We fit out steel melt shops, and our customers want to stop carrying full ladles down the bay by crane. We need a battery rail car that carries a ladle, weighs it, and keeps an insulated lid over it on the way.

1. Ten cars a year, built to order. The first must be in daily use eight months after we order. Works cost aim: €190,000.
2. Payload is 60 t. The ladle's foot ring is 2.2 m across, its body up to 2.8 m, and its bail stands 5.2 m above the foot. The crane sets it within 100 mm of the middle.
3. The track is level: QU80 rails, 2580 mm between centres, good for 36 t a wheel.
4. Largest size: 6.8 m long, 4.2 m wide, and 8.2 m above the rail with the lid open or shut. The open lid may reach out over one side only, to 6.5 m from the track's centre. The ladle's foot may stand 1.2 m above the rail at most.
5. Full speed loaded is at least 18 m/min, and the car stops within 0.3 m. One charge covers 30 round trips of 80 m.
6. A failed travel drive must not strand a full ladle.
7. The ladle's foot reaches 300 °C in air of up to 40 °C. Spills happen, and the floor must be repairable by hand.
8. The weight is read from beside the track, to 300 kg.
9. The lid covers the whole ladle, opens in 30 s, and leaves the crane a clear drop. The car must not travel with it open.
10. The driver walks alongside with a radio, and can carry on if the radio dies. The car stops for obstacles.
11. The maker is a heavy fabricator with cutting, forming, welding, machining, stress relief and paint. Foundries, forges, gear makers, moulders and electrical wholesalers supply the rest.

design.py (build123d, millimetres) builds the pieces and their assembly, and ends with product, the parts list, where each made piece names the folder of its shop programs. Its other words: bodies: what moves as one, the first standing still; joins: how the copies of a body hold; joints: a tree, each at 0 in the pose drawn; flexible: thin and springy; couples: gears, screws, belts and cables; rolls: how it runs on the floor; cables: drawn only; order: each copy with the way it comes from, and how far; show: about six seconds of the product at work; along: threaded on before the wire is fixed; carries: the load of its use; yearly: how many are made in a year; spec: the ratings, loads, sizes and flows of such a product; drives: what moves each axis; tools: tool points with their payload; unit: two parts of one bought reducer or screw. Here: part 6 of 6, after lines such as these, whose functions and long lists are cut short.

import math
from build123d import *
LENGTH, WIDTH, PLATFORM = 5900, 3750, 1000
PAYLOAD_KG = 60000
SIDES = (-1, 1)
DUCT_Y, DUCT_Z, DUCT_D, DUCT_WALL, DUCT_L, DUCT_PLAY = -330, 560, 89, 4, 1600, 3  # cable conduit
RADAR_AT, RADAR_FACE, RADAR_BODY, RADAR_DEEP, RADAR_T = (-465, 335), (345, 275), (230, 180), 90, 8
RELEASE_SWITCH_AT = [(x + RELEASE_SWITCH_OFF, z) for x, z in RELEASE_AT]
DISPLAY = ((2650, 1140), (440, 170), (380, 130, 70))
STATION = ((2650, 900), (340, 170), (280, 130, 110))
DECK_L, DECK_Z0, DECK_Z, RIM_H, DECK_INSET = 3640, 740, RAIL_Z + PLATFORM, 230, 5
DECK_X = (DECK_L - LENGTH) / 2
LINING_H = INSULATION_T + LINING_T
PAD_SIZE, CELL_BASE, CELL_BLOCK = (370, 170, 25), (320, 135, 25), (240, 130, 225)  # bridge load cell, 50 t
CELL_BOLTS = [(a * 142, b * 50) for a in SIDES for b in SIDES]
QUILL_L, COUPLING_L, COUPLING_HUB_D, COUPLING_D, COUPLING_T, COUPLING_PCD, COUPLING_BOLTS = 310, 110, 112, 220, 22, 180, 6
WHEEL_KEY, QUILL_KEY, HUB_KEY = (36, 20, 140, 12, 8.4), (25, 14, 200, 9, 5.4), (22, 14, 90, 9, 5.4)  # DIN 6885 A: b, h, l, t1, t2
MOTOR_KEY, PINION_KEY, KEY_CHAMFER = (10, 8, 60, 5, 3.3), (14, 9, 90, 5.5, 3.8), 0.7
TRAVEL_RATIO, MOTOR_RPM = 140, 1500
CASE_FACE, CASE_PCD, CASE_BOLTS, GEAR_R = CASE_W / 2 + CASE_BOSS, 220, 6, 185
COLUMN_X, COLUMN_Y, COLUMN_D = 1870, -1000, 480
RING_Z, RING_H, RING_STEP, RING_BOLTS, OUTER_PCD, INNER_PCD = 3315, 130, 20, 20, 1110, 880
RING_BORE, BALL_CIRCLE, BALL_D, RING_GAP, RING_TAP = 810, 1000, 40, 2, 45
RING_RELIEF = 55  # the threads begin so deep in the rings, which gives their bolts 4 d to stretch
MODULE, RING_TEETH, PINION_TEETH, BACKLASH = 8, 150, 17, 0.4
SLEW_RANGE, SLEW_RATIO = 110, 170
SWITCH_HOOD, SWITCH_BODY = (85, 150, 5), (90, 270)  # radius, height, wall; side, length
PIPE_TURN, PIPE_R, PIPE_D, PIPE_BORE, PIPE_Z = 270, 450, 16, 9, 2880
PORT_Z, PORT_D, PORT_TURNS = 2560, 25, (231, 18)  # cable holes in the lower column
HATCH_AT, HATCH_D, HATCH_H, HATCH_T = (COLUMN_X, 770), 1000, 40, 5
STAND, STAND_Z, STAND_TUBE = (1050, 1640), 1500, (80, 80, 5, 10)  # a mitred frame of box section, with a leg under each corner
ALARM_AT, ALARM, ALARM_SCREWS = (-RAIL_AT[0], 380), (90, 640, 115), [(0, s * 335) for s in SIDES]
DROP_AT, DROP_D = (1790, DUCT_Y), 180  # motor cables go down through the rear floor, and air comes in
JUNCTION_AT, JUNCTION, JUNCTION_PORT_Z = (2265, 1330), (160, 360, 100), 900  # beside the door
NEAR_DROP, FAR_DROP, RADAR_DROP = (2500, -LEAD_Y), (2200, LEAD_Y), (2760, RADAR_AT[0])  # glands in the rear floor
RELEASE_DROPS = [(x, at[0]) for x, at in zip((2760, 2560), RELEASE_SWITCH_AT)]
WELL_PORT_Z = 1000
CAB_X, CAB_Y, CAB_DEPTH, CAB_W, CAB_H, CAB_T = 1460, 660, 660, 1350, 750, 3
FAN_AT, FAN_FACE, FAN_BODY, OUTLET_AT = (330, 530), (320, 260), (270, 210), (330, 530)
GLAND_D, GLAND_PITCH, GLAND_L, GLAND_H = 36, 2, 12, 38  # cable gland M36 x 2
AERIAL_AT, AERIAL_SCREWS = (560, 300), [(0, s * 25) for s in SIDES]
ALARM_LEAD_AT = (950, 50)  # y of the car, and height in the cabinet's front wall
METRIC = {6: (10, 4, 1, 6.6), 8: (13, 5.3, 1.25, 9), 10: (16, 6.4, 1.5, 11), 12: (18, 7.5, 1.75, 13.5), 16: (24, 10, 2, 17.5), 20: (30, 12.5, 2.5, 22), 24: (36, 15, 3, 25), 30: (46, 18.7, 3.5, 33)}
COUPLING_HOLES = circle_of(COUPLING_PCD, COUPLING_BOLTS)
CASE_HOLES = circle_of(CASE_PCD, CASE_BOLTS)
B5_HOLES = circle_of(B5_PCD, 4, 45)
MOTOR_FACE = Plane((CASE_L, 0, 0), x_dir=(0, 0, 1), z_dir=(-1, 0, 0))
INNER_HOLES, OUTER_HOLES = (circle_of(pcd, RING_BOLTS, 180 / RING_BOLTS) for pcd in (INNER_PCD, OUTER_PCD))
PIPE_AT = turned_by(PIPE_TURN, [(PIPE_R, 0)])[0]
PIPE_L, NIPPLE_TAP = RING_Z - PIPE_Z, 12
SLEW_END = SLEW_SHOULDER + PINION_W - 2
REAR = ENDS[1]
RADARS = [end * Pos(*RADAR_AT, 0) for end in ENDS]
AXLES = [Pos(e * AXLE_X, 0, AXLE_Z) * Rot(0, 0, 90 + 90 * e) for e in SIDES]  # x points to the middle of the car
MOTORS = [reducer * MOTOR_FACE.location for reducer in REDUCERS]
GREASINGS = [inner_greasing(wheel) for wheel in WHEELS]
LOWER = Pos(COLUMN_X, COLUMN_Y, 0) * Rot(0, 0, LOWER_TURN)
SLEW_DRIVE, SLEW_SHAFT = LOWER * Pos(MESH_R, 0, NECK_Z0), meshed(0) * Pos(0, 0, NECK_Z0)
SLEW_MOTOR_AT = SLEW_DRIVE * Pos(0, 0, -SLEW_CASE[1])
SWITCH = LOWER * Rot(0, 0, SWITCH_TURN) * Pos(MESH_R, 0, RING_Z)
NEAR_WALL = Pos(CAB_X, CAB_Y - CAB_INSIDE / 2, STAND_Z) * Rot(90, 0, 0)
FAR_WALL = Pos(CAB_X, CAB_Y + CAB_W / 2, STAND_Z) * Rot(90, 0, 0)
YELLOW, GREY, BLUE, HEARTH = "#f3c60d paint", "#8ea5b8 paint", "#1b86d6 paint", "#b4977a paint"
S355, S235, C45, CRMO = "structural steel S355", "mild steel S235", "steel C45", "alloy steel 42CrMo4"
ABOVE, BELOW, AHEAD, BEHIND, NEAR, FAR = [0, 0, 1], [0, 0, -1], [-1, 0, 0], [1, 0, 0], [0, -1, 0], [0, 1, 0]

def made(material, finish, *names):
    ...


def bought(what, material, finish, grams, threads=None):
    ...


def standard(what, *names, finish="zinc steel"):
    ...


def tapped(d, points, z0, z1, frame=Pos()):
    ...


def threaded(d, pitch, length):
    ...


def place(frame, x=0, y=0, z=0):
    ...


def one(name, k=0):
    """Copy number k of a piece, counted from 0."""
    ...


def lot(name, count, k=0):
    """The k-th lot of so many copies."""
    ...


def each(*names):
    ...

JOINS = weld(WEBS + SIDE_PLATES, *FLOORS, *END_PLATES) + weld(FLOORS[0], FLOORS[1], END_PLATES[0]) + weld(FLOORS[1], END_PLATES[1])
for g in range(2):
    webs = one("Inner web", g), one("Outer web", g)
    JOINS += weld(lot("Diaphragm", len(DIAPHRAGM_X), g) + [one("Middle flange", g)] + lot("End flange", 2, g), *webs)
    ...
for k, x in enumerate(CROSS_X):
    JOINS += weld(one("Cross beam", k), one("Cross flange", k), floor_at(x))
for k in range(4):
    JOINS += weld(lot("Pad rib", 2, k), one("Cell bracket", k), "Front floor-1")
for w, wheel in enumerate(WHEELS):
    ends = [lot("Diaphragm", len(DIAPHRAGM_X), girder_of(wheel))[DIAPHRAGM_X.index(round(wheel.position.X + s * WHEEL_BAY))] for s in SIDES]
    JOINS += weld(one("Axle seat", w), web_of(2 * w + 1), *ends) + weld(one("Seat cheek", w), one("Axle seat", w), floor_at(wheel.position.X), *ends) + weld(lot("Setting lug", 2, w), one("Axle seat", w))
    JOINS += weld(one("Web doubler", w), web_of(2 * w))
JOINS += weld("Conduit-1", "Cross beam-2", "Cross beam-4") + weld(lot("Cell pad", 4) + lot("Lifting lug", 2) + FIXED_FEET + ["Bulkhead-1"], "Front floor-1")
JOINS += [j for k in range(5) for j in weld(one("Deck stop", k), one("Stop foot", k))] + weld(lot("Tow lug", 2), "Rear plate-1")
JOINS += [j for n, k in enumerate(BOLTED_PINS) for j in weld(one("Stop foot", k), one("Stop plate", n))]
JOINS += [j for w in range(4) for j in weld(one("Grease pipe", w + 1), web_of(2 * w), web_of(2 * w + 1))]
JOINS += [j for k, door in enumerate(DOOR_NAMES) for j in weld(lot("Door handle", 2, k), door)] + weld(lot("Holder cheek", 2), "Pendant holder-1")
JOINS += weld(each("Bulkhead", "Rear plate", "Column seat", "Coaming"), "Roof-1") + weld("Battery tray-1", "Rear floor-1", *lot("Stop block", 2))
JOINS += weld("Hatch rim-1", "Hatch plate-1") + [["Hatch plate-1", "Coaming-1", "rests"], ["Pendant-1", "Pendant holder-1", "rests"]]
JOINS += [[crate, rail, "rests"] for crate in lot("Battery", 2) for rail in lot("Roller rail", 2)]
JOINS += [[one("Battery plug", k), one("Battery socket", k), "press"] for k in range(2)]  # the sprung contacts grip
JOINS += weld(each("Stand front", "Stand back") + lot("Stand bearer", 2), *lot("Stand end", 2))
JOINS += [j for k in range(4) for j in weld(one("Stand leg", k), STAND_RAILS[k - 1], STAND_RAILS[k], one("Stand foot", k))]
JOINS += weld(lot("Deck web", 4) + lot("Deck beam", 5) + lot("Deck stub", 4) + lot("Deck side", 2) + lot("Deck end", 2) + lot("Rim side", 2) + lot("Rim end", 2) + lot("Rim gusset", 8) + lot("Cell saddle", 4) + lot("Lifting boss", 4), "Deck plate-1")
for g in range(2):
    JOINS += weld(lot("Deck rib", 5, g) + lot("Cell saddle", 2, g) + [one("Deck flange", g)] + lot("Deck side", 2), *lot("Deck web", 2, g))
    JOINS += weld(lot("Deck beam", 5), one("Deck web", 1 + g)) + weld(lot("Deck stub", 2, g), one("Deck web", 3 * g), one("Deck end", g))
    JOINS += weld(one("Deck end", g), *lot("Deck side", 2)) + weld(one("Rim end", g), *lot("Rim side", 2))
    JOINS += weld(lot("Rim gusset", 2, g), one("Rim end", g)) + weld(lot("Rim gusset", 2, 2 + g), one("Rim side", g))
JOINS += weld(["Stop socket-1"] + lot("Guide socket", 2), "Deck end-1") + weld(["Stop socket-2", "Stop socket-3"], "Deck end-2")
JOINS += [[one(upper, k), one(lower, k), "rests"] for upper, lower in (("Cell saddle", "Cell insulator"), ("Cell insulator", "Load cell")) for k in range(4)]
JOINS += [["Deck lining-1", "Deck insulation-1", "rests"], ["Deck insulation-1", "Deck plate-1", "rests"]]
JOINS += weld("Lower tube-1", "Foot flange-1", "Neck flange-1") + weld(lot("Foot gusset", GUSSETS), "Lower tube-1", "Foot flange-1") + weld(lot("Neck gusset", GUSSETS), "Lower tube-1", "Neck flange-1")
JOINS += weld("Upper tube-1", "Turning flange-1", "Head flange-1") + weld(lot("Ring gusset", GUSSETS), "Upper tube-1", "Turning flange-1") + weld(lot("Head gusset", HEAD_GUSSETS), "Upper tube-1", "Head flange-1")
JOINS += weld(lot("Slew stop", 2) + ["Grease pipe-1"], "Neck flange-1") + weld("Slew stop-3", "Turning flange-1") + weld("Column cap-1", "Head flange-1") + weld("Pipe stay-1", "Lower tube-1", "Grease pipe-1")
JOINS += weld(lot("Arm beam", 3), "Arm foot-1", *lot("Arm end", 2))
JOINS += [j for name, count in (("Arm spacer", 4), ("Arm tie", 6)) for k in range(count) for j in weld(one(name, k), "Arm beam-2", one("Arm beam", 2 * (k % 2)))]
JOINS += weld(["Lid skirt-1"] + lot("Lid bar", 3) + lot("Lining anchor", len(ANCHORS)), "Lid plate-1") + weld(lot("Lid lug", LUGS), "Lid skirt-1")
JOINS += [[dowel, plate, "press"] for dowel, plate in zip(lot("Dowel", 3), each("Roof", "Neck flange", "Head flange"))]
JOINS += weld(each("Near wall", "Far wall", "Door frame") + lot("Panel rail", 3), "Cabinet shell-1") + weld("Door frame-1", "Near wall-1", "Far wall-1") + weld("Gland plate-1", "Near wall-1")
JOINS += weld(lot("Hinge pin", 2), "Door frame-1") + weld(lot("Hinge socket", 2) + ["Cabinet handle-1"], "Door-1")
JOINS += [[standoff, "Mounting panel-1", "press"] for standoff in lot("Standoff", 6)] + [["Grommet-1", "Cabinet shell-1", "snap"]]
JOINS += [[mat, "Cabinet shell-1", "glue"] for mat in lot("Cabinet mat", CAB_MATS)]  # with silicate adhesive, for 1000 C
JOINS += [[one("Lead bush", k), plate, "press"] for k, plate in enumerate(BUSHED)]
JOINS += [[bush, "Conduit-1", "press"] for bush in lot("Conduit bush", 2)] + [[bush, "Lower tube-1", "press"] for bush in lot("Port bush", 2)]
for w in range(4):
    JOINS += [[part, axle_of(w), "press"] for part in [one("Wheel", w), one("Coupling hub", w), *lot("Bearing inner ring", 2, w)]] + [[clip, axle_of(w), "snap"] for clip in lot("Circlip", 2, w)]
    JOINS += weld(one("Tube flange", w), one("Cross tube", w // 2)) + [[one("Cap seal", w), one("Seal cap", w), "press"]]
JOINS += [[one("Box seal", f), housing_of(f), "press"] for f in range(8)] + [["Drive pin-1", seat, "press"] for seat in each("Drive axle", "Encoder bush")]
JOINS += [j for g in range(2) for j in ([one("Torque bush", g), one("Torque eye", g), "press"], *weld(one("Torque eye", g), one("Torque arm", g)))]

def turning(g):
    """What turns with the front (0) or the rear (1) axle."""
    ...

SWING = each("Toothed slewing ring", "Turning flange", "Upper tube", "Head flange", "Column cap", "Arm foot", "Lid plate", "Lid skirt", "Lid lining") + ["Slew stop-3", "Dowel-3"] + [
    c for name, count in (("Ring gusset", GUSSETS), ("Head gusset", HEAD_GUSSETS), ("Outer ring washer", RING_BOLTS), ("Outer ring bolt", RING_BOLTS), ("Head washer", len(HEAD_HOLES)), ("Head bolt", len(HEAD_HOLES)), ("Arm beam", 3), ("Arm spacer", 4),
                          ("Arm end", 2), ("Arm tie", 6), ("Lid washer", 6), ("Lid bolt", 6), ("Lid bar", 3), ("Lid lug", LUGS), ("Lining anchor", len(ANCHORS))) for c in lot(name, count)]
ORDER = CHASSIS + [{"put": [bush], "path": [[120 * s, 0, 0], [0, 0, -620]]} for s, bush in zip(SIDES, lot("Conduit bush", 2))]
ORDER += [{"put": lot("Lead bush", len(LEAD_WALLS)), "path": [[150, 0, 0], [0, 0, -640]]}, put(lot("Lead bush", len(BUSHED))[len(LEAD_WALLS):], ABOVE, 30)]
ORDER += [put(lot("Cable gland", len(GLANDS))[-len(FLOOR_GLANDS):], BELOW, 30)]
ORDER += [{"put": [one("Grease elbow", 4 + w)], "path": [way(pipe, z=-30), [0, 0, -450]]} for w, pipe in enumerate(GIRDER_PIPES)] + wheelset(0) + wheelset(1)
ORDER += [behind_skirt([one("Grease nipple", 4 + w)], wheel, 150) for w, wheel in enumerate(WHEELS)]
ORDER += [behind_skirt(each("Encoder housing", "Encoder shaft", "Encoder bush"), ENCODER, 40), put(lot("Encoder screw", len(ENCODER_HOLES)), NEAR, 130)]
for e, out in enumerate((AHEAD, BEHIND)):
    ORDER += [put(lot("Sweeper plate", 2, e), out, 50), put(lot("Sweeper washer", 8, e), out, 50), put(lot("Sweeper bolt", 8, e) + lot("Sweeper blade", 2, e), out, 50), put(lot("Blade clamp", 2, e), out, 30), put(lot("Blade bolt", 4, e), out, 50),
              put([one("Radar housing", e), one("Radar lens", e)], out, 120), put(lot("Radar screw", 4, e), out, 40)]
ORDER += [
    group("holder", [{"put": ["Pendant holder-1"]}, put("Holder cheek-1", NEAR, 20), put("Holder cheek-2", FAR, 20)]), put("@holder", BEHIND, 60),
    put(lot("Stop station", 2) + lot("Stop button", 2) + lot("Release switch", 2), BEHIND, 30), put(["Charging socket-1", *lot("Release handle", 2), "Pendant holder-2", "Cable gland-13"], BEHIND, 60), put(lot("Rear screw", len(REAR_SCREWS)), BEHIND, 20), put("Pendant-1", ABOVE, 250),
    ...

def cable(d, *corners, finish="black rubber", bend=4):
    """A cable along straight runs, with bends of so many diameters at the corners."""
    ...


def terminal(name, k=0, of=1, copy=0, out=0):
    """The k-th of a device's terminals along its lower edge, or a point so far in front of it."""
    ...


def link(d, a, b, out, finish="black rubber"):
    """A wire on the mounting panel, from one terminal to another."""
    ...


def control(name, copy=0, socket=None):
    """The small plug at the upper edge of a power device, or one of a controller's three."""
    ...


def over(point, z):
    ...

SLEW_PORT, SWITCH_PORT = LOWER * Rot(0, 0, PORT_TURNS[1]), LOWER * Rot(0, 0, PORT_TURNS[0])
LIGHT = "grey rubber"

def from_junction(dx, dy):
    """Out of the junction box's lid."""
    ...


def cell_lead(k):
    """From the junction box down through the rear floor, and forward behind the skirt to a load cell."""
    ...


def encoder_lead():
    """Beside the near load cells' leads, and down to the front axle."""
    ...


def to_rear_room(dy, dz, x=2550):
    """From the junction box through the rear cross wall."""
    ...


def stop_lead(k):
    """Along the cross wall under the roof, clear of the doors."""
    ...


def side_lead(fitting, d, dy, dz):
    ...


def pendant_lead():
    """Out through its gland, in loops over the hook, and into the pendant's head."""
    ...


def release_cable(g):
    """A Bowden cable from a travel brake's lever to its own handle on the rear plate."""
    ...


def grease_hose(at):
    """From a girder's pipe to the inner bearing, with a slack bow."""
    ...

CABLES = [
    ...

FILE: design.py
    cable(5, terminal("Radio receiver", 3, 4), (CAB_X + AERIAL_AT[0], *terminal("Radio receiver", 3, 4)[1:]), place(FAR_WALL, *AERIAL_AT, 80), place(FAR_WALL, *AERIAL_AT, 0)),
    cable(5, terminal("Terminal block", 2, 8), (CAB_X + FAN_AT[0], *terminal("Terminal block", 2, 8)[1:]), place(NEAR_WALL, *FAN_AT, -200), place(NEAR_WALL, *FAN_AT, -97), finish=LIGHT),
    cable(6, terminal("Terminal block", 4, 8), terminal("Terminal block", 4, 8, out=40), (CAB_X + 130, ALARM_LEAD_AT[0], STAND_Z + ALARM_LEAD_AT[1]), (HATCH_AT[0] + ALARM_AT[0] + 40, ALARM_LEAD_AT[0], STAND_Z + ALARM_LEAD_AT[1]), finish=LIGHT),
    *[cell_lead(k) for k in range(4)],
    encoder_lead(),
    link(6, terminal("Terminal block", 2, 24), control("Travel controller", 0, "commands"), 110, LIGHT),
    *[stop_lead(k) for k in range(2)],
    pendant_lead(),
    side_lead(DISPLAY, 8, -16, 12),
    side_lead(STATION, 12, 18, 14),
    *[release_cable(g) for g in range(2)],
    *[cable(8, *to_rear_room(dy, -6, x), (*drop, JUNCTION_PORT_Z - 6), (*drop, at[1]), place(REAR, *at), finish=LIGHT) for dy, x, drop, at in zip((18, -18), (2680, 2560), RELEASE_DROPS, RELEASE_SWITCH_AT)],
    *[grease_hose(at) for at in GREASINGS],
    cable(10, *to_rear_room(0, -36), (*RADAR_DROP, JUNCTION_PORT_Z - 36), (*RADAR_DROP, RADAR_AT[1]), place(RADARS[1], z=-RADAR_DEEP), finish=LIGHT),
    cable(10, from_junction(-60, -120), over(from_junction(-60, -120), 860), (JUNCTION_AT[0] - 60, DUCT_Y + 30, 860), (DROP_AT[0], DUCT_Y + 30, 860), (DROP_AT[0], DUCT_Y + 25, DUCT_Z), (-2600, DUCT_Y + 25, DUCT_Z),
          place(RADARS[0], z=-RADAR_DEEP - 120), place(RADARS[0], z=-RADAR_DEEP), finish=LIGHT),
    cable(8, from_junction(-35, -90), over(from_junction(-35, -90), 960), (JUNCTION_AT[0] - 35, DUCT_Y - 60, 960), (COLUMN_X - 25, DUCT_Y - 60, WELL_PORT_Z), (COLUMN_X - 25, COLUMN_Y, WELL_PORT_Z), (COLUMN_X - 25, COLUMN_Y, PORT_Z - 200),
          place(SWITCH_PORT, 60, 0, PORT_Z), place(SWITCH_PORT, 280, 0, PORT_Z), place(SWITCH_PORT, 280, 0, 2790), place(SWITCH, 0, 0, -SWITCH_BODY[1] - 70), place(SWITCH, 0, 0, -SWITCH_BODY[1]), finish="#c9a26b rubber"),
]

TRAVEL_UNIT = "bevel-helical reducer 140 to 1, 8000 N m, hollow shaft 90, with flameproof DC motor 48 V 5 kW 1500 rpm with thermistor, and 40 N m spring brake with hand release, IP65"
SLEW_UNIT = "planetary reducer 170 to 1 with flameproof DC motor 48 V 0.75 kW 1500 rpm with thermistor and hexagon shaft end, and 8 N m spring brake with hand release"
SLEWING_RING = "four-point ball slewing bearing, raceway 1000, external gear module 8, 150 teeth, static moment 420 kN m"
BEARING = "spherical roller bearing 22226, 130 x 230 x 64"
GEAR_COUPLING = "half gear coupling for a floating shaft, 6500 N m, bore 80 with keyway, flange 220, greased"
SWITCH_UNIT = "geared rotary limit switch 24 V, four cams with separate contacts, pinion module 8, IP66"
RADAR = "obstacle radar 24 V 5 W in flush housing, relay outputs for a near and a far zone"
STOP_UNIT = "emergency stop station 68 x 68, 40 mm head, 2 NC, with fixing lugs"
AXLE_ENCODER = "heavy-duty axle encoder 24 V 2 W, 2048 pulses, with flange, shaft seal and push-on rubber-bushed driver, IP67"
WHEEL_SPEED, SLEW_SPEED = round(6 * MOTOR_RPM / TRAVEL_RATIO), round(6 * MOTOR_RPM / SLEW_RATIO * PINION_TEETH / RING_TEETH, 1)
ENDS_NAMED = list(enumerate(("front", "rear")))

product = {
    "name": "60 t ladle transfer car with swing lid",
    "yearly": 10,
    "pieces": {
        **made(S355, YELLOW, "Front floor", "Rear floor", "Inner web", "Outer web", "Diaphragm", "Middle flange", "End flange", "Axle seat", "Seat cheek", "Setting lug", "Cross beam", "Cross flange", "Torque boss", "Cell bracket", "Pad rib",
               "Web doubler", "Front outrigger", "Rear outrigger",
               "Near side", "Far side", "Front plate", "Rear plate", "Bulkhead", "Cross wall", "Well wall", "Column seat", "Roof", "Cell pad", "Deck stop", "Sweeper guide", "Sweeper plate", "Blade clamp", "Tube flange", "Cross tube", "Torque arm",
               "Torque eye", "Stop foot", "Stop plate", "Keeper", "Tow lug", "Lifting boss", "Jack pad", "Guide socket",
               "Deck plate", "Deck web", "Deck rib", "Deck flange", "Cell saddle", "Deck beam", "Deck stub", "Deck side", "Deck end", "Stop socket", "Rim side", "Rim end", "Rim gusset",
               "Foot flange", "Lower tube", "Neck flange", "Foot gusset", "Neck gusset", "Slew stop", "Turning flange", "Upper tube", "Head flange", "Ring gusset", "Head gusset",
               "Arm foot", "Arm beam", "Arm spacer", "Arm end", "Arm tie", "Lid plate", "Lid bar", "Lid lug"),
        "Lid skirt": {**made(S355, YELLOW, "Lid skirt")["Lid skirt"], "inside": "#4a5668 paint"},
        **made(S235, YELLOW, "Conduit", "Grease pipe", "Pipe stay", "Battery tray", "Stop block", "Crate stop", "Coaming", "Hatch plate", "Hatch rim", "Pendant holder", "Holder cheek", "Battery door", "Column cap",
               "Service door", "Service cover", "Stand front", "Stand back", "Stand end", "Stand bearer", "Stand leg", "Stand foot"),
        "Rear door": made(S235, YELLOW, "Battery door")["Battery door"],
        "Lifting lug": made(S355, YELLOW, "Tow lug")["Tow lug"],
        **made(S235, GREY, "Cabinet shell", "Near wall", "Far wall", "Gland plate", "Door frame", "Door", "Panel rail"),
        **made(S235, "zinc steel", "Pinion washer"),
        **made(C45, "zinc steel", "Setting washer"),  # quenched and tempered
        **made("galvanised steel DX51D", "zinc steel", "Box shim", "Cell shim"),
        **made("aluminium 5052-H32", "aluminium", "Mounting panel"),
        **made("stainless steel 304", "stainless steel", "Heat shield"),
        **made("rubber EPDM", "black rubber", "Sweeper blade"),
        **made("foam", "black rubber", "Door gasket"),  # closed-cell EPDM
        **made(CRMO, "steel", "Drive axle", "Plain axle"),
        **made(C45, "ground steel", "Wheel spacer"),
        **made(C45, YELLOW, "Blind cap", "Seal cap", "Encoder cap"),
        **made("cast steel", YELLOW, "Bearing box", "Bearing housing"),
        **made("FR4", "green", "Interlock board"),
        **made("phenolic laminate", "#7a5230 plastic", "Cell insulator"),  # glass cloth, PF GC 201, for 140 C
        "Deck lining": bought("dense firebrick splits 230 x 114 x 25 for 1500 C, 2100 kg/m3, crushing strength 30 MPa, some 500 of them", "firebrick", HEARTH, 693000),
        "Deck insulation": bought("load-bearing calcium silicate board for 1000 C, 25 thick, 800 kg/m3, 0.13 W/mK, crushing strength 13 MPa", "calcium silicate", "white", 264000),
        # the lid's lining is bought in bags and poured by the maker
        "Lid lining": bought("hot-face insulating castable for 1500 C, 1400 kg/m3, 100 thick", "refractory concrete", "#726a76 paint", 1140000),
        "Lining anchor": bought("weld-on refractory anchor with flat foot and splayed legs, 70 high, heat-resisting strip 50 x 3", "stainless steel 310", "stainless steel", 250),
        "Wheel": bought("double-flanged crane wheel 600 x 150, 33.6 t, cast steel, tread hardened to 330 HB, finish-bored 140 H7 with keyway", CRMO, "#55524e paint", 224000),
        "Heat mat": bought("ceramic fibre mat, 6 thick", "felt", "white", 500),
        "Cabinet mat": bought("ceramic fibre mat for 1260 C, 25 thick, 128 kg/m3, 0.05 W/mK, faced with aluminium foil", "felt", "aluminium", 690),
        "Load cell": bought("bridge load cell 50 t with ball and cup, high-temperature type compensated to 150 C, with heat shield and silicone lead, IP68, 10 V", CRMO, "#66768c paint", 38000, tapped(16, CELL_BOLTS, 0, CELL_BASE[2])),
        "Bearing outer ring": bought(BEARING, "bearing steel 100Cr6", "ground steel", 4200),
        "Bearing inner ring": bought(BEARING, "bearing steel 100Cr6", "ground steel", 7000),
        "Circlip": bought("shaft circlip DIN 471 130 x 4, groove 126 x 4.15", "spring steel", "blackened steel", 100),
        "Box seal": bought("rotary shaft seal 150 x 180 x 12, type A, fkm", "rubber FKM", "black rubber", 160),
        "Cap seal": bought("rotary shaft seal 110 x 140 x 12, type A, fkm", "rubber FKM", "black rubber", 130),
        "Grease nipple": bought("cone-head grease nipple, straight, thread M10 x 1", "zinc steel", "zinc steel", 6, threaded(10, 1, 5.5)),
        "Grease elbow": bought("swivel elbow for a 6 mm grease hose, thread M10 x 1", "zinc steel", "zinc steel", 30, threaded(10, 1, 5.5)),
        "Coupling hub": bought(GEAR_COUPLING, C45, "blackened steel", 4400),
        "Coupling sleeve": bought(GEAR_COUPLING, C45, "blackened steel", 6200, tapped(16, COUPLING_HOLES, 0, COUPLING_T)),
        **{name: bought("parallel key DIN6885 A {} x {} x {}, steel C45".format(*key), C45, "bright steel", round(key[0] * key[1] * key[2] * 0.0075))
           for name, key in (("Wheel key", WHEEL_KEY), ("Reducer key", QUILL_KEY), ("Hub key", HUB_KEY), ("Pinion key", PINION_KEY))},
        "Reducer housing": bought(TRAVEL_UNIT, "cast iron", BLUE, 165000, tapped(16, CASE_HOLES, CASE_FACE, CASE_FACE - 23) + tapped(12, B5_HOLES, 0, 22, MOTOR_FACE.location)),
        "Reducer output": bought(TRAVEL_UNIT, "case-hardening steel 16MnCr5", "steel", 75000),
        "Reducer input": bought(TRAVEL_UNIT, "case-hardening steel 16MnCr5", "steel", 7000),
        "Motor stator": bought(TRAVEL_UNIT, "cast iron", BLUE, 62000),
        "Motor rotor": bought(TRAVEL_UNIT, C45, "copper", 26000),
        "Brake magnet": bought(TRAVEL_UNIT, S235, "zinc steel", 5200),
        "Brake disc": bought(TRAVEL_UNIT, S235, "black linings", 600),
        "Brake hood": bought(TRAVEL_UNIT, "cast iron", BLUE, 4000),
        "Encoder housing": bought(AXLE_ENCODER, "aluminium A380", "#24242a paint", 1500),
        "Encoder shaft": bought(AXLE_ENCODER, "stainless steel 303", "stainless steel", 350),
        "Encoder bush": bought(AXLE_ENCODER, "rubber NBR", "black rubber", 3),
        "Torque bush": bought("bonded rubber bush with steel sleeves, 24 x 90 x 100, core 50, 20 kN radial", S235, "black rubber", 2200),
        "Inner slewing ring": bought(SLEWING_RING, CRMO, "blackened steel", 240000, tapped(24, INNER_HOLES, RING_RELIEF, RING_RELIEF + RING_TAP)),
        "Toothed slewing ring": bought(SLEWING_RING, CRMO, "steel", 273000, tapped(24, OUTER_HOLES, RING_H - RING_RELIEF, RING_H - RING_RELIEF - RING_TAP)),
        "Slew reducer": bought(SLEW_UNIT, "cast iron", BLUE, 22000),
        "Slew output": bought(SLEW_UNIT, CRMO, "steel", 12000, tapped(12, [(0, 0)], SLEW_END, SLEW_END - 30)),
        "Slew stator": bought(SLEW_UNIT, "cast iron", BLUE, 11000),
        "Slew rotor": bought(SLEW_UNIT, C45, "copper", 4500),
        "Slew brake magnet": bought(SLEW_UNIT, S235, BLUE, 2500),
        "Slew brake disc": bought(SLEW_UNIT, S235, "black linings", 200),
        "Slew pinion": bought("hardened spur pinion, module 8, 17 teeth, bore 50 with keyway", CRMO, "steel", 11000),
        "Limit switch": bought(SWITCH_UNIT, "aluminium A380", BLUE, 4500),
        "Switch pinion": bought(SWITCH_UNIT, "PA6", "white plastic", 700),
        "Battery": bought("valve-regulated lead-gel traction battery 24 V 480 Ah, twelve cells 8 PzV in a steel crate, with insulated poles and flying leads", "PP", "#3a3d40 paint", 370000),
        "Battery socket": bought("battery connector DIN 43589, 320 A, socket for 95 mm2, keyed for 24 V, finger-proof", "PBT-GF30 V0", "black plastic", 650),
        "Battery plug": bought("battery connector DIN 43589, 320 A, plug with grip for 95 mm2, keyed for 24 V, finger-proof", "PBT-GF30 V0", "black plastic", 650),
        "Roller rail": bought("steel roller rail 60 x 46 x 2000, rollers 36 at 100, 150 kg each", S235, "zinc steel", 14000),
        "Main fuse": bought("bolt-down fuse 300 A 80 V in its covered holder", "PBT-GF30 V0", "white plastic", 450),
        "Charge fuse": bought("bolt-down fuse 100 A 80 V in its covered holder", "PBT-GF30 V0", "white plastic", 400),
        "Fuse block": bought("fuse block 80 V: 2 x 125 A and 25 A on a bus bar", "PBT-GF30 V0", "white plastic", 800),

        "Control fuses": bought("fuse block 80 V: 2 x 10 A and 2 A on a bus bar", "PBT-GF30 V0", "white plastic", 200),
        "Main contactor": bought("DC contactor 48 V 400 A with mirror contact, coil 24 V 12 W with varistor", "PBT-GF30 V0", "black plastic", 1400),
        "Charge contactor": bought("DC contactor 48 V 125 A with break contact, coil 24 V 12 W with varistor", "PBT-GF30 V0", "black plastic", 900),
        "Safety relay": bought("two-channel safety relay 24 V 3 W, PL e, with cross-fault test, monitored reset, feedback loop and six 6 A safety contacts", "PA6-GF30 V0", "yellow plastic", 700),
        "Isolator": bought("battery isolator 48 V 400 A, lockable", "PBT-GF30 V0", "red plastic", 800),
        "Terminal block": bought("rail of 64 terminals, 4 mm2, the supplies fused", "PA6-GF30 V0", "grey plastic", 700),
        "Travel controller": bought("DC motor controller 48 V 275 A with ramps, two speeds, 48 V key input with precharge, thermistor and encoder inputs, and a 24 V brake output with its own supply pin", "aluminium A380", "#2b2f33 paint", 3200),
        "Slew controller": bought("DC motor controller 48 V 40 A with ramps, 48 V key input with precharge, thermistor input, and a 24 V brake output with its own supply pin", "aluminium A380", "#2b2f33 paint", 900),
        "Converter": bought("DC converter 48 V to 24 V, 300 W", "aluminium 6063-T6", "aluminium", 1000),
        "Weighing transmitter": bought("weighing transmitter 24 V 5 W for four load cells, RS-485", "ABS V0", "grey plastic", 300),
        "Weight display": bought("flush LED weight display 24 V 15 W, five digits of 100 mm, zero and tare keys, RS-485, IP65", "aluminium A380", "#2b2f33 paint", 3000),
        "Control station": bought("flush control station 24 V with emergency stop, reset button, key selector and battery gauge with sense input and low-charge contact, IP65", "aluminium A380", GREY, 2200),
        "Release handle": bought("hand lever for one Bowden cable, with catch, padlock eye and switch tongue", S235, "red paint", 1500),
        "Release switch": bought("tongue-operated safety switch 24 V, 2 NC with positive opening and 1 NO, IP67", "PA6-GF30 V0", "red plastic", 120),
        "Radio receiver": bought("radio remote receiver 433 MHz, 24 V 5 W, with two stop relays", "ABS V0", "orange plastic", 600),
        "Aerial": bought("whip aerial 433 MHz with flange", "ABS", "black plastic", 60),
        "Filter fan": bought("cabinet filter fan 24 V 20 W", "ABS V0", "#a9adb0 plastic", 1700),
        "Outlet filter": bought("cabinet outlet filter", "ABS V0", "#a9adb0 plastic", 600),
        "Alarm": bought("sound and light alarm bar 24 V 20 W", "PC", "white plastic", 2200),
        "Radar housing": bought(RADAR, "aluminium A380", BLUE, 3500),
        "Radar lens": bought(RADAR, "PBT-GF30", "#1d2a44 plastic", 200),
        "Stop station": bought(STOP_UNIT, "PC", "yellow plastic", 180),
        "Stop button": bought(STOP_UNIT, "PA6", "red plastic", 20),
        "Charging socket": bought("charging socket 48 V 80 A with pilot contacts and sprung cap, IP65", "PA6-GF30 V0", "#30343a plastic", 600),
        "Pendant": bought("pendant 24 V with four two-step buttons and two-contact emergency stop, IP65", "ABS V0", "orange plastic", 700),
        "Junction box": bought("junction box with summing card and terminals, IP66", "aluminium A380", GREY, 2600),
        "Cable gland": bought("brass cable gland M36 x 2 with sealing insert, cables 8 to 25", "brass C360", "blackened steel", 190, threaded(GLAND_D, GLAND_PITCH, GLAND_L)),
        "Grommet": {**bought("nylon snap-in bushing for a 12 mm hole in a 3 mm panel", "PA6", "black plastic", 0.5), "flexible": True},
        "Conduit bush": bought("barbed push-in end bush for steel conduit 89 x 4", "PA6", "black plastic", 12),
        "Lead bush": bought("barbed push-in cable bush for a 40 mm hole", "PA6", "black plastic", 6),
        "Port bush": bought("barbed push-in cable bush for a 25 mm hole", "PA6", "#c9a26b plastic", 4),
        "Shield spacer": bought("steel spacer 11 x 20 x 6", S235, "zinc steel", 10),
        "Door spacer": bought("steel spacer 6.6 x 12 x 4", S235, "zinc steel", 2.5),
        "Foot bolt": bought("hexagon bolt ISO 4017 M30 x 100, grade 8.8", "bolt steel 23MnB4", "blackened steel", 750, threaded(30, METRIC[30][2], 100)),
        "Head bolt": bought("hexagon bolt ISO 4017 M30 x 80, grade 8.8", "bolt steel 23MnB4", "blackened steel", 660, threaded(30, METRIC[30][2], 80)),
        **{name: bought("plain washer ISO 7089, 31 x 56 x 4, 300 HV", C45, "blackened steel", 54) for name in ("Foot washer", "Head washer")},
        "Door peg": bought("shoulder screw ISO 7379 8 x 10, thread M6", "bolt steel 23MnB4", "zinc steel", 12, threaded(6, METRIC[6][2], 11)),
        **{name: bought("weld-on bow handle 120 x 35, rod 10", S235, finish, 110) for name, finish in (("Door handle", YELLOW), ("Cabinet handle", GREY))},
        "Hinge pin": bought("lower half of a weld-on bullet hinge 16 x 80, with its pin", S235, GREY, 74),
        "Hinge socket": bought("upper half of a weld-on bullet hinge 16 x 80, with its leaf", S235, GREY, 75),
        **standard("ISO4017 M24x140", "Torque bolt", finish="blackened steel"),
        **standard("ISO4017 M24x130", "Outer ring bolt", finish="blackened steel"),
        **standard("ISO4017 M24x130", "Inner ring bolt", finish=YELLOW),
        **standard("ISO4017 M24x65", "Lid bolt", finish="blackened steel"),
        **standard("ISO4017 M24x90", "Box bolt"),
        **standard("ISO4026 M24x30", "Lifting plug"),
        **standard("ROD M20x140", "Keeper stud"),
        **standard("ISO4032 M20", "Keeper nut"),
        **standard("ISO4017 M16x70", "Crate stop bolt", "Cell bolt"),
        **standard("ISO4017 M16x65", "Stop plate bolt", finish=YELLOW),
        **standard("ISO4017 M16x60", "Setting screw"),
        **standard("ISO4017 M16x60", "Housing bolt", finish=YELLOW),
        **standard("ISO4032 M16", "Setting nut", "Stop plate nut"),
        **standard("ISO4017 M16x45", "Coupling bolt", "Torque arm bolt"),
        **standard("ISO4017 M12x35", "Cap bolt", finish=YELLOW),
        **standard("ISO4017 M12x35", "Motor bolt", "Slew drive bolt", "Pinion bolt"),
        **standard("ISO4017 M12x30", "Sweeper bolt", finish=YELLOW),
        **standard("ISO4017 M10x35", "Blade bolt", finish=YELLOW),
        **standard("ISO4017 M10x35", "Switch bolt"),
        **standard("ISO4017 M10x25", "Radar screw"),
        **standard("ISO4017 M10x20", "Stand screw", finish=YELLOW),
        **standard("ISO4017 M10x20", "Shield screw", "Rail screw", "Cover screw"),
        **standard("ISO4017 M10x16", "Bay screw", finish=YELLOW),
        **standard("ISO4017 M8x12", "Cabinet bolt"),
        **standard("ISO4017 M6x16", "Fan screw", "Far wall screw"),
        **standard("ISO4017 M6x16", "Encoder screw", finish="blackened steel"),
        **standard("ISO4017 M6x14", "Door screw", "Panel bolt"),
        **standard("ISO4017 M6x12", "Floor screw", "Socket screw", "Alarm screw", "Device screw", "Rear screw", "Side screw"),
        **standard("ISO7045 M4x8", "Board screw"),
        **standard("STANDOFF M4x18", "Standoff"),
        **standard("ISO7089 M24", "Torque washer", "Box washer", "Lid washer"),
        **standard("ISO7089 M24", "Outer ring washer", finish="blackened steel"),
        **standard("ISO7089 M24", "Inner ring washer", finish=YELLOW),
        **standard("ISO7089 M16", "Stop plate washer"),
        **standard("ISO7089 M12", "Sweeper washer", finish=YELLOW),
        **standard("ISO7040 M6", "Wall nut"),
        **standard("ISO2338 12x40", "Dowel", "Drive pin", finish="ground steel"),
    },
    "bodies": {
        "frame": ["Front floor-1"],
        **{f"{end} axle": turning(g) for g, end in ENDS_NAMED},
        **{f"{end} rotor": [one(name, g) for name in ("Reducer input", "Motor rotor", "Brake disc")] for g, end in ENDS_NAMED},
        "swing": SWING,
        "slew pinion": each("Slew output", "Pinion key", "Slew pinion", "Pinion washer", "Pinion bolt"),
        "slew rotor": each("Slew rotor", "Slew brake disc"),
        "switch pinion": ["Switch pinion-1"],
    },
    "joins": JOINS,
    "joints": [
        *[{"name": f"{end} axle", "type": "hinge", "on": "frame", "moves": f"{end} axle", "at": place(AXLES[g]), "axis": [0, 1, 0]} for g, end in ENDS_NAMED],
        *[{"name": f"{end} rotor", "type": "hinge", "on": "frame", "moves": f"{end} rotor", "at": place(MOTORS[g]), "axis": [1, 0, 0]} for g, end in ENDS_NAMED],
        {"name": "slew", "type": "hinge", "on": "frame", "moves": "swing", "at": place(LOWER, z=RING_Z + RING_H / 2), "axis": ABOVE, "range": [0, SLEW_RANGE]},
        {"name": "slew pinion", "type": "hinge", "on": "frame", "moves": "slew pinion", "at": place(SLEW_DRIVE), "axis": ABOVE},
        {"name": "slew rotor", "type": "hinge", "on": "frame", "moves": "slew rotor", "at": place(SLEW_MOTOR_AT), "axis": ABOVE},
        {"name": "switch pinion", "type": "hinge", "on": "frame", "moves": "switch pinion", "at": place(SWITCH), "axis": ABOVE},
    ],
    "couples": [
        *[{"follows": f"{end} rotor", "drive": f"{end} axle", "ratio": -SIDES[g] * TRAVEL_RATIO, "between": [one("Reducer input", g), one("Reducer output", g)], "unit": True} for g, end in ENDS_NAMED],
        {"follows": "slew pinion", "drive": "slew", "ratio": -RING_TEETH / PINION_TEETH, "between": each("Slew pinion", "Toothed slewing ring")},
        {"follows": "slew rotor", "drive": "slew pinion", "ratio": SLEW_RATIO, "between": each("Slew rotor", "Slew output"), "unit": True},
        {"follows": "switch pinion", "drive": "slew", "ratio": -RING_TEETH / PINION_TEETH, "between": each("Switch pinion", "Toothed slewing ring")},
    ],
    "drives": [  # 31.8 N m x 140 x 0.94 at an axle, 4.8 N m x 1500 x 0.84 at the ring; the controllers allow half as much again
        *[{"joint": f"{end} axle", "by": [one("Motor stator", g), one("Motor rotor", g)], "rated": 4180, "peak": 6270, "speed": WHEEL_SPEED, "brake": True} for g, end in ENDS_NAMED],
        {"joint": "slew", "by": each("Slew stator", "Slew rotor"), "rated": 6000, "peak": 9000, "speed": SLEW_SPEED, "brake": True},
    ],
    "rolls": {"along": [1, 0, 0], "wheels": [[f"{end} axle", wheel] for g, end in ENDS_NAMED for wheel in lot("Wheel", 2, g)]},
    "tools": [{"on": "Deck lining-1", "at": [DECK_X, 0, DECK_Z + LINING_H], "payload_kg": PAYLOAD_KG}],
    "carries": [{"on": ["Deck lining-1"], "newtons": round(9.81 * PAYLOAD_KG)}],  # the foot ring of a ladle, some 2200 across, crosses the middle three deck beams
    "cables": CABLES,
    "order": ORDER,
    "show": [
        {"move": {"slew": 110}, "seconds": 1.6}, {"move": {"slew": 0}, "seconds": 1.6}, {"move": {"roll": -2100}, "seconds": 1.6}, {"move": {"roll": 0}, "seconds": 1.6},
    ],
    "spec": {
        "size": [None, WIDTH, None], "volts": 48, "watts": 11000,
        "grams": 23000000,
        "flows": [{"of": "grease", "in": place(LOWER, *PIPE_AT, PIPE_Z + 2 * NIPPLE_TAP), "out": place(LOWER * Rot(0, 0, PIPE_TURN), BALL_CIRCLE / 2, 0, RING_Z + RING_H / 2), "bore": 5}],  # from the nipple to the ring's raceway
    },
}
